**Radio-controlled mecanum car kit for schools**

**Who and why**
- Technology pupils from age 10 build a car that drives forwards, sideways and on the spot, then reuse its parts in their own models.
- The buyer supplies a large school-equipment brand, which reopens prices every year.

**Goals**
- The frame goes together by hand and comes apart again. A small screwdriver is allowed for wheels and electronics.
- Working parts stay visible, and the frame shows how a structure carries load.

**Targets**
- 20,000 kits a year
- Assembled car fits a 260 x 220 x 125 mm tray
- Mass up to 520 g
- Level speed at least 0.35 m/s; climbs a 10 degree ramp
- Ground clearance at least 8 mm
- Bears 0.2 kg laid on top
- 30 minutes' driving per charge, from a 3.7 V supply
- Stops within 0.5 s of losing its signal; a jammed motor is cut off within 2 s
- Dry indoor floors, 5 to 35 °C

**Must fit**
- Drives exchange with the TT-pattern units schools stock: case section 22.4 x 18.8 mm; shaft 5.4 mm, 3.7 mm across flats; two 3 mm mounting holes 17.5 mm apart, 20.6 mm from the shaft
- Wheels take the usual 6.8 mm hexagon
- The battery charges through a two-pin HPI plug, 2.0 mm pitch
- Radio at 2.4 GHz; hand transmitter and charger are supplied separately

**Cost and making**
- Works cost up to €15 a kit, with 3% a year to find after that
- Made by a plastics moulder with a small assembly bench
- The tool room can maintain at most six tools with side actions
- Bench staff are packers, not fitters

# The design

## What the car has to carry and push

I take the car at 467 g: four wheels at 62 g, four drives at 28 g, and about 107 g of frame, platform, board and cell. With 0.2 kg on top, the floor carries 6.5 N. A stiff frame on an uneven floor can stand on two wheels, so each wheel is sized for 3.3 N.

On the ramp at the 520 g limit, gravity takes 5.1 N x sin 10° = 0.9 N. I allow 0.5 N for rolling drag. Four wheels of 37 mm radius then need 1.4 x 0.037 / 4 = 0.013 N m each.

## A triangle instead of a ladder

A flat ladder frame is lower and has fewer pieces. Two 155 mm side beams would carry 2 N easily (1 N x 155 / 4 = 39 N mm each), so strength doesn't rule it out. But its corners stay square only through the stiffness of the push-in joints, and it teaches little about structures.

I choose an A-frame. Rails rise at 45 degrees from both axles to an elbow on each side, and two long beams tie them together. The triangle has a 100 mm base and is 50 mm high. The elbow's plugs can't slide out unless the rails spread, which the long beams prevent.

The wheelbase comes to 155.3 mm. Each rail has seven holes, and the drive sits in the third. The lower plug ends 9.4 mm above the floor; one more hole would take 7.1 mm of that.

## One joint for the whole kit

Holes stand 10 mm apart in beams of 10 x 7.5 mm. Each hole has eight lands, 6.8 mm across, and eight lobes. A cross-shaped plug presses 0.02 mm on four lands, while its corners key in the lobes, so pieces can be set in steps of 45 degrees. That lets the upright top link meet the sloping elbows. Small beads click into the far mouth. I estimate 15 N to push a plug in, which is still to be tested.

The frame is polypropylene: cheap, tough, and tolerant of repeated pressing. The cost aim makes one link tool serve six places in three colours, and one rail tool serve all four legs.

## Wheels that run round

Each wheel has ten rollers at 45 degrees, on a 30.5 mm radius. They are 13 mm across the middle and 11.5 mm at the ends. Midway between two rollers the tread ends still reach about 36.9 mm, so the wheel dips by about 0.1 mm. Eight of the same rollers would dip by about 0.5 mm.

A roller is a polypropylene core with a TPE tread moulded over it, on a 2 mm steel axle. The outer ABS plate grips one end of each axle, and funnels in the inner plate guide it over the other ends. Both plates open toward the wheel's middle, so the roller seats need no side actions. Five screws clamp the inner plate, outer plate and hub cap. Two wheels are right-handed and two left-handed, which costs four plate tools. Each pair stands on a diagonal, so the car can drive forwards, sideways and on the spot once the board has its controller.

## Gearing from a small motor

A size 130 brushed motor gives 1.6 mN m stalled and 5,900 rpm free. With an 8:24 crown stage and two 13:33 stages the ratio is 19. Stall torque would be 1.6 x 19 x 0.65 = 20 mN m, and the ramp would take two thirds of it. A third 13:33 stage makes 49:1 and 0.05 N m, so the ramp takes about a quarter. Free speed is 5,900 / 49 = 120 rpm, or 0.46 m/s.

All gears are module 0.5; apart from the motor's pinion, they sit on two pins 11.5 mm apart. Acetal and nylon alternate along the train, because unlike plastics wear better together. Buying finished TT drives would be simpler, but this maker can mould the gears and cases itself. The cost aim therefore leaves only pins, screws and a motor with its leads on to buy for each drive.

## From the wheel's overhang to the rail

The wheel's middle is 25.2 mm outside the gear case: 3.3 x 25.2 = 83 N mm. The output gear and the inboard stub are separate, since another gear runs between them. A knurled 2.5 mm steel pin joins them, so both case bearings share the load. The pin sees about 83 / 1.53 = 54 MPa; a 2 mm pin would see about twice that.

A polypropylene adapter takes the shaft's flats to the wheel's hexagon. One long screw holds wheel and adapter on the shaft.

The drive sits in a collar. Two pegs press into the mounting holes and stop it rocking; two barbs keep it on the pegs. The wheel stands 57 mm from the rail's face, so the collar's plug carries 3.3 x 57 = 188 N mm. Its two bars are both 3.9 mm thick, which gives a section modulus of about 33 mm³ and 6 MPa.

## Cell, board and leads

A protected 14500 cell of 800 mAh lies lengthwise just above the gap between the long beams. A slit cup grips its rear end, pinned by an upright rod. A second cup clicks into the green link at the front. The cell has no case, which keeps it visible.

The board lies on the front slope, on two posts and one screw. It carries a switch, and is to carry a 2.4 GHz radio, a controller and four motor bridges with a current shunt each, which are not drawn. Of six HPI sockets, five take four motor pairs and the cell; the sixth, for a lamp, is empty. The 26 AWG motor leads loop from the board down to tube terminals in the motor caps. All drives are wired alike, and the controller reverses the two left ones, so a spare fits any corner.

The top link is only 10 mm wide, so a load on it alone would have to be balanced or tied on. A polypropylene platform of 50 x 50 mm therefore plugs into its two outer holes. The lead loops rise to about 111 mm, and the platform's underside lies at 115 mm. With all 2 N on its front edge, 25 mm from the link's middle, it tips over the edge of its 9 mm foot and pulls at its plugs with 2 x 20.5 / 4.5 = 9 N. I estimate that each plug holds 15 N.

## Tools

Moulding suits every plastic piece at 20,000 kits, and at 800,000 rollers. Plugs and beams part through the middle of the plugs, so two plates are enough. Side actions remain on five pieces: sleeve, cell ring, cell cup, board post and motor strap.

## Building and repairing it

The bench lays pins, gears and motor into the inner shell, greases them, closes the case with two screws, then adds strap and cap. The strap's ends are 10 mm wide, and pass between the motor's terminals, which leave 10.4 mm. Wheels are built on their hub caps.

Pupils pin the deck together, build both sides, and push them onto the cross links. Collars, drives and wheels follow, then cell, board and platform. Pulling the upright rod frees the cell's rear end. One screw frees a wheel.

## Check against the brief

- **Volume:** not shown yet; every plastic piece is moulded, but the cavities and press hours for 20,000 kits a year have to be worked out.
- **Hand-built frame, taken apart again:** push-in joints throughout; joint force to be tested, as it depends on 0.02 mm of press. Moulded sizes can be out by more than that, so the plugs must start small and their tools be cut to fit after the first shots; if the scatter that remains is too wide, the joint needs more spring.
- **Working parts visible, frame shows load:** met; the car has no shell and the triangle is open. Coloured cases would hide the gears, so both shells are moulded in clear ABS, which costs more.
- **Tray:** met as drawn; 229 x 192 mm, and about 117 mm high over the platform, in a tray of 260 x 220 x 125 mm.
- **Mass:** 467 g by estimate as drawn; the cell's case and the board's missing parts must share the other 53 g, which is to be checked by weighing.
- **Speed:** about 0.42 m/s at an estimated 0.25 A per motor; to be tested.
- **Ramp:** met by calculation; it takes 0.013 N m a wheel, and I estimate that a full cell can give all four 0.038 N m at once.
- **Ground clearance:** 9.4 mm at the rail plugs with the frame straight; lean in shafts and joints can use up the 1.4 mm to spare, so it is to be tested under load. If less than 8 mm is left, the rails' lower plugs must be shortened.
- **0.2 kg on top:** met by calculation; the collar's plug bears it, even on two wheels, with 6 MPa where polypropylene yields at some 25 MPa, and the platform's plugs hold it even at the edge. The platform has no rim, so a load that can roll or slide must be tied on, and the push-in joints are to be tested under it, for creep as well.
- **Driving time:** 0.8 Ah / 1 A = 48 minutes on the level; to be tested.
- **3.7 V supply:** met, by one lithium-ion cell of 3.7 V.
- **Signal loss and jam:** missed so far, as the board still lacks the radio, controller and shunts that must stop the motors. The times are to be 0.4 s and about 1 s; the control program is still to be tested on the board.
- **Indoor use:** no seals, only greased gears; the temperature range is to be tested.
- **TT pattern:** met in its sizes: case 22.4 x 18.8 mm, shaft 5.4 mm with 3.7 mm across flats, and 3 mm holes 17.5 mm apart, 20.6 mm from the shaft; how tightly the schools' own units sit on the collar's press pegs is to be tested.
- **Charging plug:** met; the cell's own lead ends in a two-pin HPI plug of 2.0 mm pitch.
- **Hexagon:** met in its sizes. With the other bores' draft, a socket of 6.8 mm at its mouth would narrow to about 6.6 mm at the floor, and a straight hexagon couldn't go fully home. Socket and adapter therefore have half that draft: the socket is 6.8 mm at its floor and about 6.9 mm at its mouth, and the adapter 6.7 mm at its thickest, so that it enters usual hubs too. The play of about 0.2 mm between them is to be tested.
- **Radio:** missed so far; the 2.4 GHz radio, the controller and the bridges still have to be chosen and laid out on the board, with room for their heat. The transmitter must be matched to this receiver's own signal format.
- **Cost:** not costed, so neither the €15 nor the yearly 3% is shown; prices of bought pieces, press times and bench times are needed first. Shared link and rail tools, one drive for all corners and moulded gears serve it.
- **Tool room:** met as drawn, five tools with side actions. The cell's case may take the sixth, so the platform parts through the middle of its plugs and needs none.
- **Bench labour:** pieces locate themselves, but 40 axles need pressing; time to be tested. Soldering is no job for packers, so the motors are bought with their terminals and plugged leads on, and the board with its parts on, at a higher price.

The main weakness is the wheels' overhang. A hand leaning on the car so that one wheel bears some 15 N can yield the collar's plug, and play in the joints will let the wheels lean a little. Pupils will lean on it, so this stays open: before release the collar needs a second plug, for instance in the free rail hole below it, and a new sum. The bare cell relies on its own protection circuit. That can't prevent a fire if the cell is crushed or pierced, so it needs a stiff, clear case closed by a screw, which adds mass and may take the sixth side-action tool.

This need is missed: how the case takes over from the two cups, where it lets the leads out and how hard a squeeze it must bear still have to be worked out. The model that follows lacks the case, and I can't release the kit without it, nor without the collar's second plug and the board's radio and controller.

design.py (build123d, millimetres) builds the pieces and their assembly, and ends with product, the parts list, where each made piece names the folder of its shop programs. Its other words: bodies: what moves as one, the first standing still; joins: how the copies of a body hold; joints: a tree, each at 0 in the pose drawn; stops: copies that meet at the end of a range; couples: gears, screws, belts and cables; rolls: how it runs on the floor; cables: drawn only; order: each copy with the way it comes from, and how far; show: about six seconds of the product at work; along: threaded on before the wire is fixed; carries: the load of its use; yearly: how many are made in a year; spec: the ratings, loads, sizes and flows of such a product; drives: what moves each axis. Part 1 of 2:

FILE: design.py
"""Snap-together mecanum RC car: a plug-in A-frame, four TT gear motors, four mecanum wheels and a receiver board."""

from functools import cache
from math import acos, cos, degrees, pi, radians, sin, sqrt, tan

from build123d import *


DRAFT, BORE_DRAFT, LAND = 1, 0.6, 2.9  # a land is the straight length that grips in a moulded seat
BOTTOM = (Align.CENTER, Align.CENTER, Align.MIN)
TOP = (Align.CENTER, Align.CENTER, Align.MAX)

# The kit's plug and hole system
PITCH = 10
BEAM_W, BEAM_T, BEAM_EDGE = 10, 7.5, 0.4
BEAM_END, BEAM_TAPER, SHOULDER_W = 6.2, 2.4, 7.4  # last hole to shoulder, length of the taper, width there
HOLE_AF, LOBE_D, LOBE_AT, HOLE_FLARE = 6.8, 1.5, 3.2, 1.04
PLUG_AF = HOLE_AF + 0.02  # a finger's press on four of the eight lands, about 15 N a hole
BEAD_AF, BEAD_L, BEAD_W = HOLE_AF + 0.3, 1.2, 1  # clicks into the hole's far mouth, and keeps the plug in
PLUG_BAR, PLUG_CORNER = 3.9, 0.45  # the bar's corners lie 0.02 from the flanks of four lobes, which key the plug
PLUG_RIB, PLUG_L, LEAD_IN = 2, 10, 0.6
SMALL_D, SMALL_PITCH, SMALL_FIRST = 1.8, 5, 2.5  # screw holes in plugs and rods
CORING_DEPTH, PILOT_D = 3, 1.6  # pilot hole of a 2 mm tapping screw
RAIL_HOLES, LINK_HOLES, LONG_HOLES = 7, 3, 11
SLEEVE_W, SLEEVE_T, SLEEVE_CORNER, SLEEVE_GRIP = 9.8, 8.8, 1.4, 0.06
ELBOW_AF, ELBOW_CORNER, ELBOW_SHOULDER = 11, 2.4, 7.5
LEVER_AF, LEVER_RIB_AF = 9.6, 10.6
TIE_ROD_L, UPRIGHT_L = 145, 40
THROUGH_TWO = PLUG_L + BEAM_T  # a plug that passes two beams
PIN_HEAD, PIN_NOTCH = (14.5, 8.6, 2), (4, 3)
POST_RISE, POST_RING_D, POST_RING_Y, POST_HEAD_T = 6, 8, 3.8, 2.4
CELL_D, CELL_L = 14.3, 52  # protected 14500 cell
CELL_RING_D, CELL_RING_L, CELL_STOP = 17.4, 10, 12.5  # stop: from the upright rod to the cell's end
CELL_SLIT, CELL_GRIP, CELL_RELIEF = 1.2, 0.08, 0.3  # cells of 14.1 to 14.5 go in
CELL_CUP_X, CELL_CUP_L, CELL_CUP_FLOOR, LEAD_SLOT = 5.1, 9, 1.6, 2.4  # the front cup, from its plug
PLATFORM, PLATFORM_RISE, PLATFORM_WEB = (50, 50, 2.4), 17, 3  # rise: from the top link to its underside, which clears the lead loops by 3

# Gear motor, TT pattern: x from the output shaft toward the motor, z toward the wheel
CASE_NOSE, CASE_END, CASE_H, CASE_W, CASE_WALL, CASE_CORNER = 11.2, 26.4, 22.4, 18.8, 1.3, 4
TAB_L, TAB_W, TAB_T, TAB_HOLE = 5, 5, 1.4, 2.4
NECK_END, NECK_D, NECK_W = 38.5, 22.2, 17.4
HOOK_X, HOOK_W, HOOK_T, HOOK_LIP = 32, 5, 1.4, 1.2
MOUNT_X, MOUNT_PITCH, MOUNT_D = 20.6, 17.5, 3  # TT mounting holes
CASE_SCREWS, CASE_SCREW_SEAT = [(22.8, -5), (22.8, 5)], 7.6
CASE_HEAD_D, CASE_HEAD_WALL = 4.1, 1  # the well of a screw's head, and the wall round and under it
CASE_PEGS, PEG_D = [(-8.3, -8.3), (-8.3, 8.3)], 1.8
SHAFT_D, SHAFT_AF, SHAFT_TIP, SHAFT_FLAT_L = 5.4, 3.7, 18.4, 8.2  # TT double-flat shaft
FLATS_Z = SHAFT_TIP - SHAFT_FLAT_L
MOTOR_X, MOTOR_D, MOTOR_AF, MOTOR_L = 28, 20, 15, 25  # size 130 motor
MOTOR_BOSS_D, MOTOR_BOSS_FLAT, MOTOR_NOSE_D = 10, 4.1, 6
MOTOR_SHAFT_L = 11  # it reaches past the crown gear's teeth
CRIMP_X, CRIMP_L, CRIMP_W = 48.3, 2.6, 3.5  # notches where the can's tabs hold its end
MOTOR_END = MOTOR_X + MOTOR_L
MODULE, PRESSURE, BACKLASH, SHIFT = 0.5, 20, 0.05, 0.3
PINION_TEETH, CROWN_TEETH, SMALL_TEETH, LARGE_TEETH = 8, 24, 13, 33  # 49 to 1 in all
PINION_SHIFT, PINION_ADDENDUM, PINION_DEDENDUM = 0.5, 0.8, 1.45
# Crown tooth at three radii: radius, half width at root and tip, height. Contact ratio 1.7, and 1.3 with the gears 0.25 apart
CROWN_TOOTH = [(6, 0.59, 0.15, 1.2), (6.5, 0.78, 0.14, 1.1), (7.1, 0.86, 0.15, 1)]
CROWN_SEAT, CROWN_PAD_D = 0.03, 1.8  # the tooth force seats the crown gear on its boss, and on a pad under the mesh
LONG_ADDENDUM = 1.2  # of the large gears, which stay in mesh when play and moulding move the pins 0.35 apart
GEAR_CENTRES = MODULE * (SMALL_TEETH + LARGE_TEETH) / 2
PIN_D, RUNNING, LOCATING, END_PLAY = 2, 0.2, 0.1, 0.15  # play on the diameter, and between faces
OUTPUT_PIN_D = 2.5  # it carries the wheel's overhang, and bears 28 N on one wheel, as the shaft's flats do
RIDGE_H, RIDGES, RIDGE_L = 0.03, 12, 3.5
KNURL_PRESS = 0.03  # on the diameter, under the knurl
CROWN_Z = (-4.3, -2.85, 1.6)  # underside, top of the wheel, top of the small gear
SECOND_Z = (-1, 1.4, 5)
THIRD_Z = (3.2, 4.8, 7.5)
OUTPUT_Z = (5.3, 7.4)
THIRD_HUB_Z, STUB_COLLAR_D = CROWN_Z[2] + END_PLAY, 7.6
GEAR_GATE_R = 3.5  # the gate marks of crown, second and third gear lie on the web, outside the thrust faces
GATE_WELL_R, GATE_WELL_D, GATE_WELL_DEPTH = 4.2, 2.4, 0.6  # the output gear's is sunk, as two gears pass close under it
PINION_L, PINION_FLOOR, PINION_HUB_D, PINION_HUB_L = 5, 0.8, 4.2, 1.2
PINION_X = MOTOR_X - MOTOR_SHAFT_L - PINION_FLOOR
GEAR_PIN_L, STUB_PIN_Z, IDLER_PIN_Z = 18, -8, -8.4
IDLER_SEAT_L, NUB_Z = GEAR_PIN_L + 0.8, 11.3  # takes an ISO 2338 pin that is 0.5 long, in shells 0.3 narrow
STRAP_T, STRAP_W, STRAP_STRETCH = 0.8, 8.6, 0.5  # drawn unstretched, so far into its hooks; fitted, it pulls with 10 N
CAP_FROM, CAP_TO, CAP_D, CAP_FLAT, CAP_NOTCH, CAP_FLOOR = 47.6, 55.3, 22.8, 9.8, 10.2, 1.4
TERMINAL_X, TERMINAL_Y, TERMINAL_D, TERMINAL_L, TAG_T = 51.3, 6.4, 2.4, 9.5, 0.4
COLLAR_L, COLLAR_T, COLLAR_RING_D = 8.6, 2.5, 10.5
COLLAR_BARB, LATCH_GAP = 0.95, 0.3  # a square barb, 0.8 over the case's drafted edge; the gap lets the widest case latch
COLLAR_PEG_L, COLLAR_PEG_PRESS, COLLAR_PEG_LAND = 8, 0.08, 0.5
ADAPTER_D, ADAPTER_Z, HEX_AF, HEX_L = 8.4, 9.9, 6.8, 11  # hexagon of the usual mecanum hub

# Wheel: z outward from its middle plane
WHEEL_R, ROLLERS, ROLLER_ANGLE = 37, 10, 45
ROLLER_D, TREAD_END_D, TREAD_L = 13, 11.5, 21
ROLLER_R = WHEEL_R - ROLLER_D / 2
CORE_D, CORE_END_D, CORE_L = 9.2, 8.8, 23.8
TREAD_SEAM = (0.3, 0.1)  # width and depth of the line round a tread's middle
AXLE_D, AXLE_L, AXLE_SEAT_L = 2, 28, 28.5  # cut to +-0.1, so that 1.55 at least lies in each lug
AXLE_PRESS, AXLE_PLAY, FUNNEL = 0.08, 0.12, 0.7  # the outer plate grips the axles upright, and funnels guide the inner plate over them
LUG_R, LUG_FLARE, LUG_FACE = 3.5, 20, CORE_L / 2 + 0.2
FACE_Z, FLOOR_Z, PLATE_WALL, DRUM_R = 13.8, 8.5, 1.8, 23.5
VALLEY_R, VALLEY_Z, VALLEY_ANGLES = 28.8, 11, (-1, 30)
WHEEL_SCREWS, SCREW_R, POST_D, POST_END = 5, 17.5, 5.2, -5.7
POST_PILOT = 5  # the posts enter the inner plate before the axles do
BOSS_D, BOSS_END = 4.4, 2  # the hub cap's screw bosses
HUB_D, HUB_Z, SCREW_HOLE_D = 11, 14.8, 2.4
HUB_SCREW_D, HUB_HOLE_D, HUB_GAP = 1.7, 1.9, 0.2  # the screw clamps through the hexagon's end, and the shoulder stays free
HUBCAP_R, HUBCAP_SEAT, KNURL_R, KNURL_COUNT, KNURL_ROWS = 22.8, 13, 14.2, 36, 5
HUBCAP_FLAT = HUBCAP_R - 0.5  # a flat on the rim takes the gate, whose stub then clears the plate's recess
STUDS, STUD_R, STUD_D, HUBCAP_BORE = 6, 6.4, 2.2, 6.2

# Board: x up the slope, y across
BOARD_L, BOARD_W, BOARD_T = 40, 36.5, 1.2
BOARD_AT = (46.6, -6.2, 7.8)  # along the front rails from the collar, across, and above the rails' middle
BOARD_SCREW, SPARE_HOLES, BOARD_HOLE_D = (2.2, 15.2), [(-11.3, 14.5), (-11.3, -13.7)], 2.2
MOTOR_SOCKETS = [(16.2, y) for y in (-14.5, -9, -3.5, 4.9)]
CELL_SOCKET, LAMP_SOCKET = (13.2, 10.4), (-16.2, 6.2)
CAPACITOR_AT, CRYSTAL_AT, SWITCH_AT, AERIAL_AT = (-16.4, 12.4), (-15.5, -7.2), (10.7, 15.6), (-15.8, 1.2)
SOCKET, SOCKET_PITCH, SOCKET_ROW = (6, 4.7, 6.5), 2, -0.6  # HPI 2.0 mm wire-to-board header, two pins
CAPACITOR_PITCH, CRYSTAL_PITCH, SWITCH_PITCH, SWITCH_TRAVEL, LEAD_HOLE = 2.5, 4.88, 2.5, 2, 0.8
PLUG_TOP, WIRE_D = 8.6, 1.3

# Frame: x from the front axle to the rear, y across, z up
SLOPE = 45
RISE = sin(radians(SLOPE))
RAIL_Y, LONG_Y, MOTOR_Y, WHEEL_Y = 20, 10, 46.4, 81
BAR_X, BAR_Z = MOUNT_X + PITCH * RISE, WHEEL_R + PITCH * RISE
WHEELBASE = 2 * BAR_X + (LONG_HOLES - 1) * PITCH
APEX = (WHEELBASE / 2 - MOUNT_X) / RISE  # along a rail, from the collar to the elbow
RAIL_MID = PITCH  # the collar sits in a rail's third hole
RAIL_END = RAIL_MID + (RAIL_HOLES - 1) * PITCH / 2 + BEAM_END
SLEEVE_L = APEX - ELBOW_SHOULDER - RAIL_END
TIE_X, TIE_Z = MOUNT_X - 2 * PITCH * RISE, WHEEL_R - 2 * PITCH * RISE
LEVER_Z = TIE_Z + BEAM_T / 2 + LEVER_RIB_AF / 2
LONG_Z = BAR_Z + BEAM_T
DECK_Z = LONG_Z + BEAM_T / 2
POST_X, POST_Z = BAR_X + 3 * PITCH, DECK_Z + BEAM_T
CELL_Z = DECK_Z + sqrt((CELL_RING_D / 2) ** 2 - (LONG_Y - BEAM_W / 2) ** 2) + 0.05
CELL_X = WHEELBASE - BAR_X - CELL_STOP - CELL_L
UPRIGHT_Z = BAR_Z + BEAM_T / 2 - PLUG_L
# Corners: name, rear, side, hand of the wheel, angle at which it stands
CORNERS = [("front left", 0, -1, 1, 21), ("front right", 0, 1, -1, 51), ("rear left", 1, -1, -1, 12), ("rear right", 1, 1, 1, 15)]


def polar(r, angle):
    return r * cos(radians(angle)), r * sin(radians(angle))


def turned(outline, plane=Plane.XZ, axis=Axis.Z):
    """A solid of revolution through the points (radius, height)."""
    with BuildPart() as part:
        with BuildSketch(plane):
            Polygon(*outline, align=None)
        revolve(axis=axis)
    return part.part


def lean(depth):
    return depth * tan(radians(BORE_DRAFT))


def core_pin(d, tip, root, land=0):
    """A moulded hole along z: d across at its tip and over the land, drafted from there to its root."""
    knee = tip + (land if root > tip else -land)
    return turned([(0, tip), (d / 2, tip), *([(d / 2, knee)] if land else []), (d / 2 + lean(abs(root - knee)), root), (0, root)])


def through_hole(d, half):
    """Formed by two pins that meet at z = 0."""
    return turned([(0, -half), (d / 2 + lean(half), -half), (d / 2, 0), (d / 2 + lean(half), half), (0, half)])


def flared(section, stations):
    """The section, scaled about the z axis at each (z, factor)."""
    with BuildPart() as part:
        for z, factor in stations:
            with BuildSketch(Plane.XY.offset(z)):
                add(scale(section, factor, about=(0, 0, 0), mode=Mode.PRIVATE))
        loft(ruled=True)
    return part.part


# ---------------------------------------------------------------- frame kit


@cache
def lobed_hole():
    """Eight lands that grip a plug, and eight lobes that take its corners; both mouths are flared."""
    with BuildSketch() as hole:
        RegularPolygon(HOLE_AF / 2, 8, major_radius=False, rotation=22.5)
        with PolarLocations(LOBE_AT, 8, start_angle=22.5):
            Circle(LOBE_D / 2)
    mouth = BEAM_T / 2 + 0.1
    return flared(hole.sketch, [(-mouth, HOLE_FLARE), (-LAND, 1), (LAND, 1), (mouth, HOLE_FLARE)])


@cache
def cross_section(across=PLUG_AF, bar=PLUG_BAR, rib=PLUG_RIB):
    with BuildSketch() as cross:
        Rectangle(bar, across)
        Rectangle(across, rib)
        fillet(cross.vertices(), PLUG_CORNER)
    return cross.sketch


@cache
def bead():
    """A low ramp each way on the edge of a plug's rib."""
    foot = PLUG_AF / 2 - 0.05
    with BuildPart() as part:
        with BuildSketch():
            Polygon((-BEAD_L / 2 - 0.2, foot), (BEAD_L / 2 + 0.2, foot), (0.1, BEAD_AF / 2), (-0.1, BEAD_AF / 2), align=None)
        extrude(amount=BEAD_W / 2, both=True)
    return part.part


@cache
def plug(length=PLUG_L, pitch=SMALL_PITCH, count=2, both_ends=False, beads=(SMALL_FIRST,), rib=PLUG_RIB):
    """A cross-shaped plug from x = 0 to its tip; screw holes along z and beads are placed from the tip."""
    r = PLUG_AF / 2
    start = [(0, r - LEAD_IN), (2 * LEAD_IN, r + LEAD_IN)] if both_ends else [(0, r + LEAD_IN)]
    side = [*start, (length - 2 * LEAD_IN, r + LEAD_IN), (length, r - LEAD_IN)]
    with BuildPart() as part:
        extrude(Plane.YZ * cross_section(rib=rib), length)
        for plane in (Plane.XY, Plane.XZ):
            with BuildSketch(plane):
                Polygon(*[(x, -y) for x, y in side], *side[::-1], align=None)
            extrude(amount=PLUG_AF, both=True, mode=Mode.INTERSECT)
        if count:
            with Locations([(length - SMALL_FIRST - k * pitch, 0) for k in range(count)]):
                add(through_hole(SMALL_D, r + 0.5), mode=Mode.SUBTRACT)
        if beads:
            with Locations([Pos(length - back, 0) * Rot(0, 0, turn) for back in beads for turn in (0, 180)]):
                add(bead())
    return part.part


@cache
def coring():
    with BuildPart() as part:
        with BuildSketch():
            Polygon((0, 1.7), (1.8, 4), (-1.8, 4), align=None)
        extrude(amount=CORING_DEPTH, taper=DRAFT)
    return part.part


def beam(holes, end):
    """A beam along x with lobed holes along z, coring pockets between them and a plug at each end."""
    half, side = (holes - 1) * PITCH / 2 + BEAM_END, BEAM_W / 2
    with BuildPart() as part:
        with BuildSketch():
            Polygon((0, -side), (half - BEAM_TAPER, -side), (half, -SHOULDER_W / 2), (half, SHOULDER_W / 2), (half - BEAM_TAPER, side), (0, side), align=None)
            mirror(about=Plane.YZ)
        extrude(amount=BEAM_T / 2, taper=DRAFT)
        fillet(part.faces().sort_by(Axis.Z)[-1].edges().filter_by(lambda e: abs(e.center().X) < half - 0.5), BEAM_EDGE)
        with Locations([Pos(PITCH * (k + 1 - holes / 2), 0, BEAM_T / 2) * Rot(180, 0, turn) for k in range(holes - 1) for turn in (0, 180)]):
            add(coring(), mode=Mode.SUBTRACT)
        mirror(about=Plane.XY)
        with GridLocations(PITCH, 0, holes, 1):
            add(lobed_hole(), mode=Mode.SUBTRACT)
        with PolarLocations(half - 0.2, 2):
            add(end)
    return part.part


@cache
def make_rail():
    return beam(RAIL_HOLES, plug(PLUG_L + 0.2, SMALL_PITCH / 2, 3, beads=()))


@cache
def make_link():
    return beam(LINK_HOLES, plug(PLUG_L + 0.2))


@cache
def make_long_beam():
    return beam(LONG_HOLES, plug(PLUG_L + 0.2))


@cache
def sleeve_bore():
    """From the middle to the mouth on +x: drafted, but for the land that grips a plug's tip."""
    section, knee = cross_section(PLUG_AF - SLEEVE_GRIP, PLUG_BAR + RUNNING, PLUG_RIB + RUNNING), SLEEVE_L / 2 - PLUG_L + LEAD_IN
    with BuildPart() as part:
        extrude(Plane.YZ.offset(knee) * section, -knee, taper=BORE_DRAFT)
        extrude(Plane.YZ.offset(knee) * section, LAND)
        extrude(Plane.YZ.offset(knee + LAND) * section, SLEEVE_L / 2 - knee - LAND, taper=-BORE_DRAFT)
    return part.part


@cache
def make_sleeve():
    """Its plugs need no beads: the closed triangle of the frame keeps them in."""
    w, t, c = SLEEVE_W / 2, SLEEVE_T / 2, SLEEVE_CORNER
    slant = (t - c) * tan(radians(DRAFT))
    with BuildPart() as part:
        with BuildSketch(Plane.YZ):
            Polygon((w, 0), (w - slant, t - c), (w - c, t), (c - w, t), (slant - w, t - c), (-w, 0), align=None)
            mirror(about=Plane.XZ)
        extrude(amount=SLEEVE_L / 2, both=True)
        with PolarLocations(0, 2):
            add(sleeve_bore(), mode=Mode.SUBTRACT)
        first = SLEEVE_L / 2 - SMALL_FIRST
        with Locations([(way * (first - k * SMALL_PITCH), 0) for way in (-1, 1) for k in (0, 1)]):
            Cylinder(SMALL_D / 2, 2 * SLEEVE_T, mode=Mode.SUBTRACT)
        Cylinder(SMALL_D / 2, SLEEVE_T, align=BOTTOM, mode=Mode.SUBTRACT)
    return part.part


@cache
def make_elbow():
    with BuildPart() as part:
        with BuildSketch() as ring:
            Rectangle(ELBOW_AF, ELBOW_AF)
            chamfer(ring.vertices(), ELBOW_CORNER)
        extrude(amount=BEAM_T / 2, both=True, taper=DRAFT)
        with BuildSketch():
            with PolarLocations(ELBOW_SHOULDER - 1.6, 2, angular_range=180):
                Rectangle(3.2, SHOULDER_W)
        extrude(amount=BEAM_T / 2, both=True, taper=DRAFT)
        add(lobed_hole(), mode=Mode.SUBTRACT)
        with PolarLocations(ELBOW_SHOULDER - 0.2, 2, angular_range=180):
            add(plug(PLUG_L + 0.2, beads=()))
    return part.part


@cache
def make_ring_lever():
    with BuildPart() as part:
        with BuildSketch():
            RegularPolygon(LEVER_AF / 2, 8, major_radius=False, rotation=22.5)
        extrude(amount=PLUG_AF / 2, both=True, taper=DRAFT)
        with BuildSketch():
            RegularPolygon(LEVER_RIB_AF / 2, 8, major_radius=False, rotation=22.5)
        extrude(amount=PLUG_RIB / 2 + 0.4, both=True)
        with PolarLocations(HOLE_AF / 2 + 0.6, 2):
            add(plug(PLUG_L + 1.3))
        add(lobed_hole(), mode=Mode.SUBTRACT)
    return part.part


def rod(length, beads):
    with BuildPart() as part:
        with Locations((-length / 2, 0)):
            add(plug(length, SMALL_PITCH, length // SMALL_PITCH, True, beads))
    return part.part


@cache
def make_tie_rod():
    """Its beads lie just inside the two ring levers."""
    back = (TIE_ROD_L - WHEELBASE + BEAM_T) / 2 + TIE_X
    return rod(TIE_ROD_L, (back, TIE_ROD_L - back))


@cache
def make_upright_rod():
    """Pins the cell ring to the rear link, with a bead under the one and a bead over the other."""
    return rod(UPRIGHT_L, (UPRIGHT_L - SMALL_FIRST, UPRIGHT_Z + UPRIGHT_L - CELL_Z - BEAM_T / 2))


@cache
def make_pin():
    """The plug points along x; the H of the head opens along z."""
    length, width, thick = PIN_HEAD
    with BuildPart() as part:
        with BuildSketch(Plane.XY):
            with Locations((-thick / 2, 0)):
                RectangleRounded(thick, width, 0.5)
        extrude(amount=length / 2, both=True, taper=BORE_DRAFT)
        for way in (1, -1):
            with BuildSketch(Plane.YZ):
                with Locations((0, way * (length - PIN_NOTCH[0]) / 2)):
                    Trapezoid(PIN_NOTCH[1] + 0.3, PIN_NOTCH[0], 90 - 2 * DRAFT, rotation=90 + 90 * way)
            extrude(amount=-thick, mode=Mode.SUBTRACT)
        with Locations((-0.2, 0)):
            add(plug(THROUGH_TWO + 0.2, count=3))
    return part.part


POST_KNEE = Pos(0, 0, POST_RISE) * Rot(0, -SLOPE, 0)  # x up the slope, z square to the board
POST_LEG = BOARD_AT[2] - RISE * (POST_Z + POST_RISE - WHEEL_R - POST_X + MOUNT_X)
POST_SCREW = (BOARD_AT[0] + BOARD_SCREW[0] - RISE * (POST_Z + POST_RISE - WHEEL_R + POST_X - MOUNT_X), BOARD_AT[1] + BOARD_SCREW[1] - LONG_Y)


@cache
def post_holes():
    with BuildPart() as part:
        with Locations(POST_KNEE * Pos(0, POST_RING_Y, POST_LEG)):
            Cylinder(1.8, POST_HEAD_T - 0.9, align=TOP)
        with Locations(POST_KNEE * Pos(*POST_SCREW, POST_LEG)):
            add(core_pin(PILOT_D, -7.6, 0))
    return part.part


@cache
def make_board_post():
    """A plug with a 45 degree knee."""
    bar, rib, r = PLUG_BAR / 2, PLUG_AF / 2, POST_RING_D / 2
    back = POST_SCREW[1] - 2.6
    with BuildPart() as head:
        with BuildSketch():
            with BuildLine():
                Polyline((r, POST_RING_Y), (r + 0.1, 0), (r, back + 1.5), (r - 1.5, back), (1.5 - r, back), (-r, back + 1.5), (-r - 0.1, 0),
                         (-r, POST_RING_Y))
                ThreePointArc((-r, POST_RING_Y), (0, POST_RING_Y + r), (r, POST_RING_Y))
            make_face()
        extrude(amount=-POST_HEAD_T - 1)
        for way in (-1, 1):
            split(bisect_by=Plane(Pos(0, 0, -POST_HEAD_T) * Rot(way * DRAFT, 0, 0)))
    with BuildPart() as part:
        add(Rot(0, 90, 0) * Rot(90, 0, 0) * plug(THROUGH_TWO, count=0))
        for half, thick in ((bar, PLUG_AF), (rib + 0.5, PLUG_RIB)):
            mitre, top = half * tan(radians(SLOPE / 2)), [(POST_KNEE * Pos(way * half, 0, POST_LEG - 1)).position for way in (1, -1)]
            with BuildSketch(Plane.XZ):
                Polygon((-half, 0), (half, 0), (half, POST_RISE + mitre), *[(p.X, p.Z) for p in top], (-half, POST_RISE - mitre), align=None)
            extrude(amount=thick / 2, both=True)
        with BuildSketch(Plane.XZ):  # shoulder
            RectangleRounded(2 * LAND, 1.5, 0.3, align=(Align.CENTER, Align.MIN))
        extrude(amount=(BEAM_W - 1) / 2, both=True, taper=BORE_DRAFT)
        add(POST_KNEE * Pos(0, 0, POST_LEG) * head.part)
        with BuildSketch(Plane.XZ):
            with Locations(Pos(0, POST_RISE) * Rot(0, 0, SLOPE) * Pos(0, POST_LEG - 4.5)):
                Rectangle(4.4, 7)
        extrude(amount=PLUG_AF / 2 + 0.1, both=True, taper=DRAFT)
        add(post_holes(), mode=Mode.SUBTRACT)
    return part.part


@cache
def cup_room():
    """A ring inside the mouth grips the cell, and four slits let it spring."""
    floor, mouth, grip, wide = -CELL_STOP, -CELL_STOP - CELL_RING_L, (CELL_D - CELL_GRIP) / 2, (CELL_D + CELL_RELIEF) / 2
    with BuildPart() as part:
        add(turned([(floor, 0), (floor, wide - 0.5), (floor - 0.4, wide - 0.1), (mouth + LAND + 1, wide), (mouth + LAND, grip), (mouth + LEAD_IN, grip),
                    (mouth, grip + 0.4), (mouth, 0)], Plane.XY, Axis.X))
        with BuildSketch(Plane.YZ.offset(mouth)):
            with PolarLocations(0, 2, angular_range=180):
                Rectangle(CELL_RING_D + 2, CELL_SLIT + 0.3)
        extrude(amount=CELL_RING_L - 1, taper=DRAFT)
    return part.part


@cache
def make_cell_ring():
    """An eye for the upright rod, and a cup along -x for the cell's rear end."""
    with BuildPart() as part:
        with BuildSketch():
            RegularPolygon(BEAM_W / 2, 8, major_radius=False, rotation=22.5)
        extrude(amount=BEAM_T / 2, both=True, taper=DRAFT)
        with BuildSketch(Plane.YZ.offset(-HOLE_AF / 2 - 0.8)):
            add(cross_section())
        extrude(amount=HOLE_AF / 2 + 1 - CELL_STOP)
        add(turned([(-CELL_STOP + 2, 0), (-CELL_STOP + 1.8, CELL_RING_D / 2 - 2.5), (-CELL_STOP, CELL_RING_D / 2),
                    (-CELL_STOP - CELL_RING_L, CELL_RING_D / 2), (-CELL_STOP - CELL_RING_L, 0)], Plane.XY, Axis.X))
        add([cup_room(), lobed_hole()], mode=Mode.SUBTRACT)
    return part.part


CELL_AXIS = Pos(0, 0, CELL_Z - POST_Z)  # from the top of the green link


@cache
def front_cup_room():
    """The bore, and a slot for the cell's leads."""
    mouth, r = CELL_CUP_X + CELL_CUP_L, (CELL_D + CELL_RELIEF) / 2
    with BuildPart() as part:
        with Locations(CELL_AXIS):
            add(turned([(CELL_CUP_X, 0), (CELL_CUP_X, r), (mouth - LEAD_IN, r + lean(CELL_CUP_L)), (mouth, r + 0.5), (mouth, 0)], Plane.XY, Axis.X))
        with BuildSketch(Plane.YZ.offset(mouth)):
            Rectangle(LEAD_SLOT, CELL_RING_D, align=(Align.CENTER, Align.MIN))
        extrude(amount=0.4 - CELL_CUP_L, taper=DRAFT)
    return part.part


@cache
def make_cell_cup():
    """Rings the cell's front end, and clicks into the green link, whose side is the lower half of its floor. It is."""
    r, back, mouth = CELL_RING_D / 2, CELL_CUP_X - CELL_CUP_FLOOR, CELL_CUP_X + CELL_CUP_L
    with BuildPart() as part:
        with Locations(CELL_AXIS):
            add(turned([(back, 0), (back + 0.2, r - 0.8), (back + 1, r), (mouth, r), (mouth, 0)], Plane.XY, Axis.X))
        with BuildSketch(Plane.XZ):  # room for the link
            with Locations((CELL_CUP_X + 0.05, 0)):
                Rectangle(BEAM_W, CELL_RING_D, align=(Align.MAX, Align.MAX))
        extrude(amount=r + 1, both=True, taper=-BORE_DRAFT, mode=Mode.SUBTRACT)
        with BuildSketch(Plane.XZ):  # shoulder
            with Locations((back + 0.5, 0)):
                Rectangle(back + BEAM_W / 2, PLUG_RIB, align=(Align.MAX, Align.MIN))
        extrude(amount=SHOULDER_W / 2, both=True, taper=BORE_DRAFT)
        with BuildSketch(Plane.XZ):  # gusset
            Polygon((-PLUG_AF / 2, PLUG_RIB - 0.5), (back + 0.5, PLUG_RIB - 0.5), (back + 0.5, r - 2), align=None)
        extrude(amount=0.7, both=True)
        add(Pos(0, 0, 0.2) * Rot(0, 90, 0) * Rot(90, 0, 0) * plug(PLUG_L + 0.2))
        add(front_cup_room(), mode=Mode.SUBTRACT)
    return part.part


@cache
def make_platform():
    """A table on two plugs, which stands on the top link; it parts through the middle of the plugs."""
    length, width, thick = PLATFORM
    foot = 2 * PITCH + SHOULDER_W
    with BuildPart() as part:
        for wide, low, high, deep in ((foot, 0, 2, BEAM_W - 1), (foot, 1, PLATFORM_RISE + 1, PLATFORM_WEB),
                                      (width, PLATFORM_RISE, PLATFORM_RISE + thick, length)):
            with BuildSketch(Plane.YZ):
                with Locations((0, low)):
                    Rectangle(wide, high - low, align=(Align.CENTER, Align.MIN))
            extrude(amount=deep / 2, both=True, taper=BORE_DRAFT)
        with Locations([Pos(0, way * PITCH, 0.2) * Rot(0, 90, 0) for way in (-1, 1)]):
            add(plug(PLUG_L + 0.2))
    return part.part


# ---------------------------------------------------------------- gear motor

ROOM_Z = CASE_W / 2 - CASE_WALL
BULKHEAD_X = CASE_END - CASE_WALL


@cache
def flatted(d, across):
    """A circle with two flats square to y."""
    with BuildSketch() as section:
        Circle(d / 2)
        Rectangle(2 * d, across, mode=Mode.INTERSECT)
    return section.sketch


def case_outline(inset, end):
    with BuildSketch() as outline:
        with Locations((inset - CASE_NOSE, 0)):
            Rectangle(CASE_NOSE - inset + end, CASE_H - 2 * inset, align=(Align.MIN, Align.CENTER))
        fillet(outline.vertices().group_by(Axis.X)[0], CASE_CORNER - inset)
    return outline.sketch


@cache
def case_room():
    with BuildPart() as part:
        extrude(case_outline(CASE_WALL, BULKHEAD_X), ROOM_Z, taper=DRAFT)
    return part.part


@cache
def half_case():
    """What the two shells share: seam at z = 0, outside at +z."""
    mounts = [(MOUNT_X, way * MOUNT_PITCH / 2) for way in (-1, 1)]
    with BuildPart() as bosses:
        for spots, d in ((mounts, MOUNT_D + 2.1), (CASE_SCREWS, 4.4), (CASE_PEGS, PEG_D + 2)):
            with Locations(spots):
                Cone(d / 2, d / 2 + 0.15, ROOM_Z + 0.1, align=BOTTOM)
        with BuildSketch(Plane.XY.offset(ROOM_Z + 0.1)):
            Polygon((MOUNT_X, 10.4), (MOUNT_X, 7.5), (22.8, 4.5), (BULKHEAD_X + 0.5, 4.5), (BULKHEAD_X + 0.5, 10.4), align=None)
            Polygon((-10.4, 6.7), (-6.7, 10.4), (-8.7, 10), (-10, 8.7), align=None)
            mirror(about=Plane.XZ)
        extrude(amount=-ROOM_Z - 0.1, taper=BORE_DRAFT)
        with Locations([(24, way * 8.4) for way in (-1, 1)]):
            add(core_pin(1.3, ROOM_Z + 0.1, 0), mode=Mode.SUBTRACT)
        extrude(case_outline(CASE_WALL / 2, CASE_END - CASE_WALL / 2), CASE_W, mode=Mode.INTERSECT)
    with BuildPart() as motor_seat:
        extrude(Plane.YZ.offset(MOTOR_X - 1) * flatted(MOTOR_D + LOCATING, MOTOR_AF + LOCATING), NECK_END)
        split(bisect_by=Plane(Pos(MOTOR_X - lean(MOTOR_AF / 2), 0) * Rot(0, 90 + BORE_DRAFT, 0)))
    with BuildPart() as ledge:  # square edges for the collar's barbs
        block = extrude(case_outline(0, CASE_END), CASE_W / 2, taper=DRAFT)
        with Locations((MOUNT_X, 0)):
            Box(COLLAR_L - 0.4, 2 * CASE_H, 2 * CASE_W, mode=Mode.INTERSECT)
    with BuildPart() as part:
        add(block)
        fillet(part.faces().sort_by(Axis.Z)[-1].edges(), 1)
        add(ledge.part)
        extrude(Plane.YZ.offset(BULKHEAD_X) * flatted(NECK_D, NECK_W), NECK_END - BULKHEAD_X)
        with BuildSketch() as tab:
            with Locations((0.5 - CASE_NOSE, 0)):
                Rectangle(TAB_L + 0.5, TAB_W, align=(Align.MAX, Align.CENTER))
            fillet(tab.vertices().group_by(Axis.X)[0], 2)
            with Locations((-CASE_NOSE - TAB_L / 2, 0)):
                Circle(TAB_HOLE / 2, mode=Mode.SUBTRACT)
        extrude(amount=TAB_T)
        split(bisect_by=Plane.XY)
        split(bisect_by=Plane(Pos(NECK_END, 0) * Rot(0, -90 - DRAFT, 0)))
        add(case_room(), mode=Mode.SUBTRACT)
        add(bosses.part)
        add(motor_seat.part, mode=Mode.SUBTRACT)
        with BuildSketch(Plane.YZ.offset(MOTOR_X)):
            Circle((MOTOR_NOSE_D + LOCATING) / 2)
        extrude(amount=BULKHEAD_X - MOTOR_X - 0.3, mode=Mode.SUBTRACT)
        # strap hook, with a window under its lip for the core
        with Locations((HOOK_X - HOOK_LIP / 2, 0, NECK_W / 2)):
            Box(HOOK_LIP, HOOK_W + 0.6, 4, mode=Mode.SUBTRACT)
        lip = NECK_W / 2 + STRAP_T + 0.15
        with BuildSketch(Plane.XZ):
            Polygon((HOOK_X, NECK_W / 2), (HOOK_X + HOOK_T + 0.1, NECK_W / 2), (HOOK_X + HOOK_T, lip + 0.5), (HOOK_X + HOOK_T - 0.5, lip + 1),
                    (HOOK_X - HOOK_LIP, lip + 1), (HOOK_X - HOOK_LIP, lip), (HOOK_X, lip), align=None)
        extrude(amount=HOOK_W / 2, both=True)
        # plain bearing of the output shaft
        with Locations((0, 0, ROOM_Z)):
            Cylinder(SHAFT_D / 2 + 1.4, 0.5, align=TOP)
        with Locations(mounts):
            add(core_pin(MOUNT_D, CASE_W / 2, 0), mode=Mode.SUBTRACT)
        Cylinder((SHAFT_D + RUNNING) / 2, 2 * CASE_W, mode=Mode.SUBTRACT)
    return part.part


@cache
def make_outer_shell():
    with BuildPart() as part:
        add(half_case())
        with Locations((GEAR_CENTRES, 0, THIRD_Z[2] + END_PLAY)):
            Cone(2.2, 2.1, NUB_Z - THIRD_Z[2] - END_PLAY, align=BOTTOM)
            Cylinder((PIN_D + LOCATING) / 2, IDLER_PIN_Z + IDLER_SEAT_L - THIRD_Z[2] - END_PLAY, align=BOTTOM, mode=Mode.SUBTRACT)
            Cone((PIN_D + LOCATING) / 2 + 0.3, (PIN_D + LOCATING) / 2, 0.3, align=BOTTOM, mode=Mode.SUBTRACT)
        with Locations(CASE_PEGS):
            Cylinder((PEG_D - LOCATING) / 2, 2.5, align=TOP)
        chamfer(part.edges().group_by(Axis.Z)[0], 0.3)
        with BuildSketch(Plane.XY.offset(ROOM_Z + 0.1)):  # the bosses step out round the wells, short of the mounting holes
            with Locations(CASE_SCREWS):
                Circle(CASE_HEAD_D / 2 + CASE_HEAD_WALL)
            Rectangle(2 * CASE_END, MOUNT_PITCH - MOUNT_D - 0.5, mode=Mode.INTERSECT)
        extrude(amount=CASE_SCREW_SEAT - CASE_HEAD_WALL - ROOM_Z - 0.1, taper=DRAFT)
        with Locations(CASE_SCREWS):
            add([core_pin(2.2, CASE_SCREW_SEAT, 0), core_pin(CASE_HEAD_D, CASE_SCREW_SEAT, CASE_W / 2)], mode=Mode.SUBTRACT)
    return part.part


@cache
def make_inner_shell():
    """Modelled like the outer shell; it is fitted turned over."""
    with BuildPart() as part:
        add(half_case())
        with Locations((GEAR_CENTRES, 0, CROWN_SEAT - CROWN_Z[0])):
            Cone(2.1, 2.2, ROOM_Z + CROWN_Z[0] + 0.1, align=BOTTOM)
            with Locations((CROWN_TOOTH[1][0], 0)):
                Cone(CROWN_PAD_D / 2 - 0.1, CROWN_PAD_D / 2, ROOM_Z + CROWN_Z[0] + 0.1, align=BOTTOM)
        with Locations((GEAR_CENTRES, 0)):
            add(core_pin(PIN_D + LOCATING, -IDLER_PIN_Z, -CROWN_Z[0], LAND), mode=Mode.SUBTRACT)
        with Locations(CASE_PEGS):
            Cylinder(PEG_D / 2, LAND, align=BOTTOM, mode=Mode.SUBTRACT)
        with Locations(CASE_SCREWS):
            add(core_pin(PILOT_D, 7.5, 0), mode=Mode.SUBTRACT)
    return part.part


@cache
def toothed(teeth, shift, addendum=1, dedendum=1.25):
    """An involute outline with one tooth on +x."""
    pitch_r, angle = MODULE * teeth / 2, radians(PRESSURE)
    base, tip, root = pitch_r * cos(angle), pitch_r + MODULE * (addendum + shift), pitch_r + MODULE * (shift - dedendum)
    thick = MODULE * (pi / 2 + 2 * shift * tan(angle)) - BACKLASH

    def half(r):
        a = acos(min(1, base / r))
        return degrees(thick / 2 / pitch_r + tan(angle) - angle - tan(a) + a)

    foot = max(base, root)
    flank = [foot, (foot + tip) / 2, tip]
    edges = []
    for k in range(teeth):
        mid, step = 360 * k / teeth, 360 / teeth
        for way in (-1, 1):
            edges.append(Edge.make_three_point_arc(*[polar(r, mid + way * half(r)) for r in flank]))
            if foot > root:
                edges.append(Edge.make_line(polar(root, mid + way * half(root)), polar(foot, mid + way * half(foot))))
        edges.append(Edge.make_line(polar(tip, mid - half(tip)), polar(tip, mid + half(tip))))
        edges.append(Edge.make_line(polar(root, mid + half(root)), polar(root, mid + step - half(root))))
    face = Face(Wire(edges))
    return face if face.normal_at().Z > 0 else -face


def small_gear(z0, z1):
    return Solid.extrude(Pos(0, 0, z0) * toothed(SMALL_TEETH, SHIFT, dedendum=LONG_ADDENDUM + 0.3), (0, 0, z1 - z0))


def large_gear(z0, z1):
    return Solid.extrude(Pos(0, 0, z0) * toothed(LARGE_TEETH, -SHIFT, LONG_ADDENDUM), (0, 0, z1 - z0))


@cache
def make_pinion():
    """It is pressed on until the floor of its bore meets the shaft's tip."""
    r, end = (PIN_D - KNURL_PRESS) / 2, PINION_L + PINION_HUB_L
    with BuildPart() as part:
        extrude(toothed(PINION_TEETH, PINION_SHIFT, PINION_ADDENDUM, PINION_DEDENDUM), PINION_L)
        with Locations((0, 0, PINION_L)):
            Cylinder(PINION_HUB_D / 2, PINION_HUB_L, align=BOTTOM)
        add(turned([(0, PINION_FLOOR), (r, PINION_FLOOR), (r, end - 0.5), (r + 0.3, end), (0, end)]), mode=Mode.SUBTRACT)
    return part.part


@cache
def make_crown_gear():
    low, web, top = CROWN_Z
    with BuildPart() as tooth:
        for r, root, tip, high in CROWN_TOOTH:
            with BuildSketch(Plane.YZ.offset(r)):
                Polygon((-root, web), (root, web), (tip, web + high), (-tip, web + high), align=None)
        loft(ruled=True)
    with BuildPart() as part:
        with Locations((0, 0, low)):
            Cylinder(CROWN_TOOTH[-1][0] + 0.2, web - low, align=BOTTOM)
        with PolarLocations(0, CROWN_TEETH):
            add(tooth.part)
        add(small_gear(web, top))
        Cylinder((PIN_D + RUNNING) / 2, CASE_W, mode=Mode.SUBTRACT)
    return part.part


@cache
def make_second_gear():
    with BuildPart() as part:
        add(large_gear(*SECOND_Z[:2]))
        add(small_gear(*SECOND_Z[1:]))
        Cylinder((OUTPUT_PIN_D + RUNNING) / 2, CASE_W, mode=Mode.SUBTRACT)
    return part.part


@cache
def make_third_gear():
    with BuildPart() as part:
        add(large_gear(*THIRD_Z[:2]))
        add(small_gear(*THIRD_Z[1:]))
        with Locations((0, 0, THIRD_Z[0])):
            Cylinder(2.3, THIRD_Z[0] - THIRD_HUB_Z, align=TOP)
        Cylinder((PIN_D + RUNNING) / 2, CASE_W, mode=Mode.SUBTRACT)
    return part.part


@cache
def shaft_end():
    """The TT output shaft, 5.4 with 3.7 across flats, from the case's inside to the tip."""
    with BuildPart() as part:
        with Locations((0, 0, OUTPUT_Z[1])):
            Cylinder(SHAFT_D / 2, FLATS_Z - OUTPUT_Z[1], align=BOTTOM)
        extrude(Plane.XY.offset(FLATS_Z) * flatted(SHAFT_D, SHAFT_AF), SHAFT_FLAT_L, taper=BORE_DRAFT)
        chamfer(part.faces().sort_by(Axis.Z)[-1].edges(), 0.3)
    return part.part


@cache
def make_output_gear():
    with BuildPart() as part:
        add(large_gear(*OUTPUT_Z))
        add(shaft_end())
        add(core_pin(0.8 * HUB_SCREW_D, SHAFT_TIP - 7, SHAFT_TIP), mode=Mode.SUBTRACT)
        with Locations((0, 0, STUB_PIN_Z + GEAR_PIN_L)):
            Cylinder((OUTPUT_PIN_D - KNURL_PRESS) / 2, 6, align=TOP, mode=Mode.SUBTRACT)
        with Locations((GATE_WELL_R, 0, OUTPUT_Z[0])):
            Cone(GATE_WELL_D / 2, GATE_WELL_D / 2 - 0.2, GATE_WELL_DEPTH, align=BOTTOM, mode=Mode.SUBTRACT)
    return part.part


@cache
def make_stub_shaft():
    """The inboard shaft end; it is fitted turned over."""
    low = -SECOND_Z[0] + END_PLAY
    with BuildPart() as part:
        add(turned([(0, low), (2.4, low), (2.5, OUTPUT_Z[1] - 1.2), (STUB_COLLAR_D / 2, OUTPUT_Z[1] - 1.2), (STUB_COLLAR_D / 2, OUTPUT_Z[1]),
                    (0, OUTPUT_Z[1])]))
        add(shaft_end())
        Cylinder((OUTPUT_PIN_D - KNURL_PRESS) / 2, -STUB_PIN_Z, align=BOTTOM, mode=Mode.SUBTRACT)
    return part.part


@cache
def make_motor():
    """Can, end cap and solder tags."""
    with BuildPart() as part:
        extrude(Plane.YZ.offset(MOTOR_X) * flatted(MOTOR_D, MOTOR_AF), MOTOR_L)
        add(turned([(MOTOR_X - 1.6, 0), (MOTOR_X - 1.6, MOTOR_NOSE_D / 2), (MOTOR_END, MOTOR_NOSE_D / 2), (MOTOR_END, MOTOR_BOSS_D / 2),
                    (MOTOR_END + 2, MOTOR_BOSS_D / 2), (MOTOR_END + 2, 0)], Plane.XY, Axis.X))
        with Locations((MOTOR_END + 2, 0, MOTOR_BOSS_FLAT)):  # the end boss has a flat, and a slot opposite
            Box(2, MOTOR_BOSS_D, 2, align=(Align.MAX, Align.CENTER, Align.MIN), mode=Mode.SUBTRACT)
        with Locations((MOTOR_END + 2, 0, -2.6)):
            Box(1, 4.4, 0.8, mode=Mode.SUBTRACT)
        with Locations([(TERMINAL_X, way * (TERMINAL_Y - 0.4), -MOTOR_AF / 2) for way in (-1, 1)]):
            Box(3, 2.8, TAG_T, align=TOP)
        with Locations([(CRIMP_X, way * MOTOR_D / 2, 0) for way in (-1, 1)]):
            Box(CRIMP_L, 1.2, CRIMP_W, mode=Mode.SUBTRACT)
        Cylinder(PIN_D / 2 + 0.03, 4 * MOTOR_END, rotation=(0, 90, 0), mode=Mode.SUBTRACT)
        add(turned([(MOTOR_X + 2, 0), (MOTOR_X + 2, 6.5), (MOTOR_END - 5, 6.5), (MOTOR_END - 5, 0)], Plane.XY, Axis.X), mode=Mode.SUBTRACT)
    return part.part


@cache
def knurl(d):
    with BuildPart() as part:
        with BuildSketch():
            Polygon(*[polar(d / 2 + (-RIDGE_H if k % 2 else RIDGE_H), 180 * k / RIDGES) for k in range(2 * RIDGES)], align=None)
        extrude(amount=RIDGE_L)
    return part.part


@cache
def make_rotor():
    r, tip, tail = PIN_D / 2, MOTOR_X - MOTOR_SHAFT_L, MOTOR_END + 3
    with BuildPart() as part:
        add(turned([(tip, 0), (tip, r - 0.2), (tip + 0.2, r), (MOTOR_X + 2.2, r), (MOTOR_X + 2.2, 6.2), (MOTOR_END - 5.2, 6.2), (MOTOR_END - 5.2, r),
                    (tail - 0.3, r), (tail, r - 0.3), (tail, 0)], Plane.XY, Axis.X))
        with Locations(Plane.YZ.offset(tip + 0.5)):
            add(knurl(PIN_D))
    return part.part


@cache
def make_output_pin():
    """Knurled at both ends, so that the stub turns with the output gear."""
    with BuildPart() as part:
        add(make_dowel(GEAR_PIN_L, OUTPUT_PIN_D))
        with Locations((0, 0, 0.5), (0, 0, GEAR_PIN_L - 0.5 - RIDGE_L)):
            add(knurl(OUTPUT_PIN_D))
    return part.part


@cache
def make_terminal():
    with BuildPart() as part:
        Cylinder(TERMINAL_D / 2, TERMINAL_L, align=TOP)
        with Locations((0, 0, -0.5)):
            Cylinder(TERMINAL_D / 2 - 0.3, TERMINAL_L, align=TOP, mode=Mode.SUBTRACT)
    return part.part


STRAP_FROM = HOOK_X - HOOK_LIP - 1.6
WINDOW_X, WINDOW_L, WINDOW_W = HOOK_X + STRAP_STRETCH + HOOK_T / 2 + 0.1, HOOK_T + 0.2, HOOK_W + 0.3
STRAP_INSIDE = [(STRAP_FROM, NECK_W / 2 + 0.12), (NECK_END + 0.3, NECK_W / 2 + 0.02), (CAP_FROM - 1.5, MOTOR_AF / 2 + 0.1), (MOTOR_END, MOTOR_AF / 2 + 0.02)]


@cache
def make_motor_strap():
    """Passes round the motor's end and over both hooks."""
    outside = [(MOTOR_END + STRAP_T - 0.5, MOTOR_AF / 2 + STRAP_T), *[(x, z + STRAP_T) for x, z in STRAP_INSIDE[-2::-1]]]
    with BuildPart() as part:
        with BuildSketch(Plane.XZ):
            Polygon(*STRAP_INSIDE, (MOTOR_END, 0), (MOTOR_END + STRAP_T, 0), (MOTOR_END + STRAP_T, MOTOR_AF / 2 + STRAP_T - 0.5), *outside, align=None)
            mirror(about=Plane.XZ)
        extrude(amount=6, both=True)
        with BuildSketch():
            Polygon((STRAP_FROM, 0), (MOTOR_END + 1, 0), (MOTOR_END + 1, STRAP_W / 2 - 0.1), (CAP_FROM - 1.5, STRAP_W / 2), (NECK_END + 0.3, 4.9),
                    (STRAP_FROM, 5), align=None)  # it passes between the motor's terminals
            mirror(about=Plane.XZ)
            with Locations((WINDOW_X, 0)):
                Rectangle(WINDOW_L, WINDOW_W, mode=Mode.SUBTRACT)
        extrude(amount=CASE_W + 2, both=True, mode=Mode.INTERSECT)
        extrude(Plane.YZ.offset(MOTOR_END) * flatted(MOTOR_AF - 0.4, MOTOR_AF), STRAP_T)
        Cylinder(MOTOR_BOSS_D / 2 + 0.1, 4 * MOTOR_END, rotation=(0, 90, 0), mode=Mode.SUBTRACT)
    return part.part


@cache
def cap_room():
    """Grips the can's round sides, and clears strap and tags. Two pips click into the can's notches."""
    flat, r = MOTOR_AF / 2 + STRAP_T + 0.2, MOTOR_D / 2
    floor, edge = CAP_TO - CAP_FLOOR, CRIMP_X + CRIMP_L / 2 - 0.1
    with BuildSketch() as section:
        add(flatted(MOTOR_D - 0.08, 2 * flat))
        Rectangle(2 * TERMINAL_Y + 3, flat, align=(Align.CENTER, Align.MAX))
    with BuildPart() as part:
        add(Plane.YZ * flared(section.sketch, [(CAP_FROM, 1.012), (floor - LAND, 1), (floor, 1)]))
        with BuildSketch():
            Polygon((CAP_FROM + 0.2, r + 0.2), (edge - 0.7, r - 0.2), (edge - 0.3, r - 0.2), (edge + 0.1, r + 0.2), align=None)
            mirror(about=Plane.XZ)
        extrude(amount=CRIMP_W / 2 - 0.6, both=True, mode=Mode.SUBTRACT)
    return part.part


@cache
def terminal_slots():
    """Open toward the cap's mouth, so that it goes on after soldering; their ends take the pull of the leads."""
    r = (TERMINAL_D + RUNNING) / 2
    with BuildPart() as part:
        with BuildSketch(Plane.XY.offset(-MOTOR_AF / 2)):
            with BuildLine():
                Polyline((TERMINAL_X, TERMINAL_Y - r), (CAP_FROM, TERMINAL_Y - r - 0.05), (CAP_FROM, TERMINAL_Y + r + 0.05), (TERMINAL_X, TERMINAL_Y + r))
                ThreePointArc((TERMINAL_X, TERMINAL_Y + r), (TERMINAL_X + r, TERMINAL_Y), (TERMINAL_X, TERMINAL_Y - r))
            make_face()
            mirror(about=Plane.XZ)
        extrude(amount=MOTOR_AF / 2 - CAP_NOTCH - 0.3, dir=(0, 0, 1))
    return part.part


@cache
def make_motor_cap():
    r, horn, notch = CAP_D / 2, 12.2, TERMINAL_Y + TERMINAL_D / 2 + RUNNING
    with BuildPart() as part:
        with BuildSketch(Plane.YZ.offset(CAP_FROM)):
            with BuildLine():
                Polyline((0, CAP_FLAT), (6.9, CAP_FLAT), (7.3, 8.75))
                RadiusArc((7.3, 8.75), (10.4, -4.65), r)
                Polyline((10.4, -4.65), (10.4, -horn), (notch + 1, -horn), (notch + 0.2, -CAP_NOTCH), (4.8, -CAP_NOTCH), (4.3, -horn - 0.4),
                         (0, -horn - 0.4), (0, CAP_FLAT))
            make_face()
            mirror(about=Plane.YZ)
        extrude(amount=CAP_TO - CAP_FROM, taper=DRAFT)
        fillet(part.faces().sort_by(Axis.X)[-1].edges(), 0.5)
        add(cap_room(), mode=Mode.SUBTRACT)
        with BuildSketch(Plane.YZ.offset(CAP_TO)):
            Circle(MOTOR_BOSS_D / 2 + 0.15)
            with Locations((0, MOTOR_BOSS_FLAT + 0.15)):
                Rectangle(MOTOR_BOSS_D, 2, align=(Align.CENTER, Align.MIN), mode=Mode.SUBTRACT)
            with Locations((9, -1.5)):
                Circle(0.8)
        extrude(amount=-CAP_FLOOR, mode=Mode.SUBTRACT)
        with BuildSketch(Plane.YZ.offset(CAP_FROM)):
            with Locations((0, -10.6)):
                Rectangle(6.4, 1.6)
        extrude(amount=5, taper=DRAFT, mode=Mode.SUBTRACT)
        add(terminal_slots(), mode=Mode.SUBTRACT)
    return part.part

@cache
def collar_peg():
    """A diamond peg: two narrow lands press in a mounting hole, and its sides leave room for an error in the holes' pitch."""
    r, land = (MOUNT_D + COLLAR_PEG_PRESS) / 2, COLLAR_PEG_LAND / 2
    with BuildPart() as part:
        with BuildSketch():
            Polygon((r, -land), (r, land), (0.6, 1.2), (-0.6, 1.2), (-r, land), (-r, -land), (-0.6, -1.2), (0.6, -1.2), align=None)
        extrude(amount=COLLAR_PEG_L)
        add(turned([(0, 0), (r, 0), (r, COLLAR_PEG_L - 1), (r - LEAD_IN, COLLAR_PEG_L), (0, COLLAR_PEG_L)]), mode=Mode.INTERSECT)
    return part.part


@cache
def make_motor_collar():
    """Two pegs press into the gear case and keep it from rocking, and two square barbs keep it on them. Its middle plane is x = 0."""
    side, face, shoulder = CASE_H / 2, CASE_W / 2, RAIL_Y + BEAM_T / 2 - MOTOR_Y
    ring_z, out, barb = shoulder + COLLAR_RING_D / 2, CASE_H / 2 + COLLAR_T, face + LATCH_GAP
    with BuildPart() as part:
        with BuildSketch(Plane.YZ):
            Polygon((0, -face), (side + 0.05, -face), (side + 0.05, barb), (side - COLLAR_BARB, barb), (side - COLLAR_BARB, barb + 1),
                    (side + 0.6, barb + 4.6), (out - 0.4, barb + 4.6), (out, barb + 2), (out, -face - 1.2), (out - 1, -face - COLLAR_T),
                    (0, -face - COLLAR_T), align=None)
            mirror(about=Plane.YZ)
        extrude(amount=COLLAR_L / 2, both=True, taper=BORE_DRAFT)
        rims = [edge for end in (0, -1) for edge in part.faces().sort_by(Axis.X)[end].edges()]
        fillet([edge for edge in rims if abs(edge.center().Y) > side + 1 or edge.center().Z < -face - 1], 0.6)
        with BuildSketch(Plane.YZ):
            Polygon((-out + 1.2, -face - 2), (-4, ring_z - 2.6), (4, ring_z - 2.6), (out - 1.2, -face - 2), align=None)
        extrude(amount=PLUG_RIB / 2 + 0.1, both=True)
        with BuildSketch(Plane.YZ):
            with Locations((0, ring_z)):
                RegularPolygon(COLLAR_RING_D / 2, 8, major_radius=False, rotation=22.5)
            with Locations((0, -face - 3)):
                Rectangle(6, 2.4)
            with Locations((0, shoulder + 1)):
                Rectangle(SHOULDER_W, 2)
        extrude(amount=BEAM_T / 2, both=True, taper=DRAFT)
        add(Pos(0, 0, shoulder + 0.9) * Rot(0, 90, 0) * plug(PLUG_L + 0.9, rib=PLUG_BAR))  # a full cross, for the wheel's lever
        with Locations(Plane.YZ * Pos(0, ring_z)):
            add(lobed_hole(), mode=Mode.SUBTRACT)
        with Locations([(0, way * MOUNT_PITCH / 2, -face - 0.2) for way in (-1, 1)]):
            add(collar_peg())
    return part.part


ADAPTER_SHOULDER = WHEEL_Y - MOTOR_Y - HUB_Z - HUB_GAP


@cache
def make_wheel_adapter():
    """From the shaft's flats to the hub's hexagon."""
    r = ADAPTER_D / 2
    with BuildPart() as part:
        add(turned([(0, ADAPTER_Z), (r - 0.5, ADAPTER_Z), (r - 0.15, ADAPTER_Z + 0.4), (r, ADAPTER_SHOULDER), (0, ADAPTER_SHOULDER)]))
        with BuildSketch(Plane.XY.offset(ADAPTER_SHOULDER)):
            RegularPolygon((HEX_AF - LOCATING) / 2, 6, major_radius=False)
        extrude(amount=HEX_L, taper=BORE_DRAFT / 2)
        chamfer(part.faces().sort_by(Axis.Z)[-1].edges(), 0.5)
        extrude(Plane.XY.offset(FLATS_Z) * flatted(SHAFT_D + LOCATING, SHAFT_AF + LOCATING), SHAFT_FLAT_L, taper=BORE_DRAFT, mode=Mode.SUBTRACT)
        add(turned([(0, ADAPTER_Z), (SHAFT_D / 2 + 0.4, ADAPTER_Z), (SHAFT_D / 2 + 0.15, FLATS_Z + 0.2), (SHAFT_AF / 2 - 0.1, FLATS_Z + 0.8),
                    (0, FLATS_Z + 0.8)]), mode=Mode.SUBTRACT)
        add(core_pin(HUB_HOLE_D, SHAFT_TIP, ADAPTER_SHOULDER + HEX_L), mode=Mode.SUBTRACT)
    return part.part


# ---------------------------------------------------------------- wheel


def roller_place(hand=1):
    """The first roller: z along its axle, x away from the wheel's axis."""
    return Pos(ROLLER_R, 0, 0) * Rot(-hand * ROLLER_ANGLE, 0, 0)


def barrel(middle_d, end_d, length):
    with BuildPart() as part:
        with BuildSketch(Plane.XZ):
            with BuildLine():
                ThreePointArc((end_d / 2, -length / 2), (middle_d / 2, 0), (end_d / 2, length / 2))
                Polyline((end_d / 2, length / 2), (0, length / 2), (0, -length / 2), (end_d / 2, -length / 2))
            make_face()
        revolve(axis=Axis.Z)
    return part.part


@cache
def core_body():
    with BuildPart() as part:
        add(turned([(0, -CORE_L / 2), (CORE_END_D / 2, -CORE_L / 2), (CORE_D / 2, 0), (CORE_END_D / 2, CORE_L / 2), (0, CORE_L / 2)]))
        fillet(part.edges().filter_by(GeomType.CIRCLE).filter_by(lambda e: abs(e.center().Z) > 1), 0.7)
    return part.part


@cache
def make_roller_core():
    with BuildPart() as part:
        add(core_body())
        add(through_hole(AXLE_D + RUNNING, CORE_L / 2), mode=Mode.SUBTRACT)
    return part.part


def tread_seam():
    (wide, deep), r = TREAD_SEAM, ROLLER_D / 2
    return turned([(r - deep, 0), (r + deep, -wide), (r + deep, wide)])


@cache
def make_roller_tread():
    with BuildPart() as part:
        add(barrel(ROLLER_D, TREAD_END_D, TREAD_L))
        fillet(part.edges().filter_by(GeomType.CIRCLE).filter_by(lambda e: e.is_closed), 0.5)
        add([core_body(), tread_seam()], mode=Mode.SUBTRACT)
    return part.part


def facet(*points):
    """The plane through three points, facing +z."""
    a, b, c = map(Vector, points)
    normal = (b - a).cross(c - a).normalized()
    return Plane(a, z_dir=normal if normal.Z > 0 else -normal)


FRONT_FACET = facet((*polar(VALLEY_R, VALLEY_ANGLES[0]), VALLEY_Z), (*polar(DRUM_R, 11), FACE_Z), (32.3, 6.3, FACE_Z + 0.2))
BACK_FACET = facet((*polar(VALLEY_R, VALLEY_ANGLES[1]), VALLEY_Z), (*polar(DRUM_R, 20), FACE_Z), (34, 10.9, 10.9))
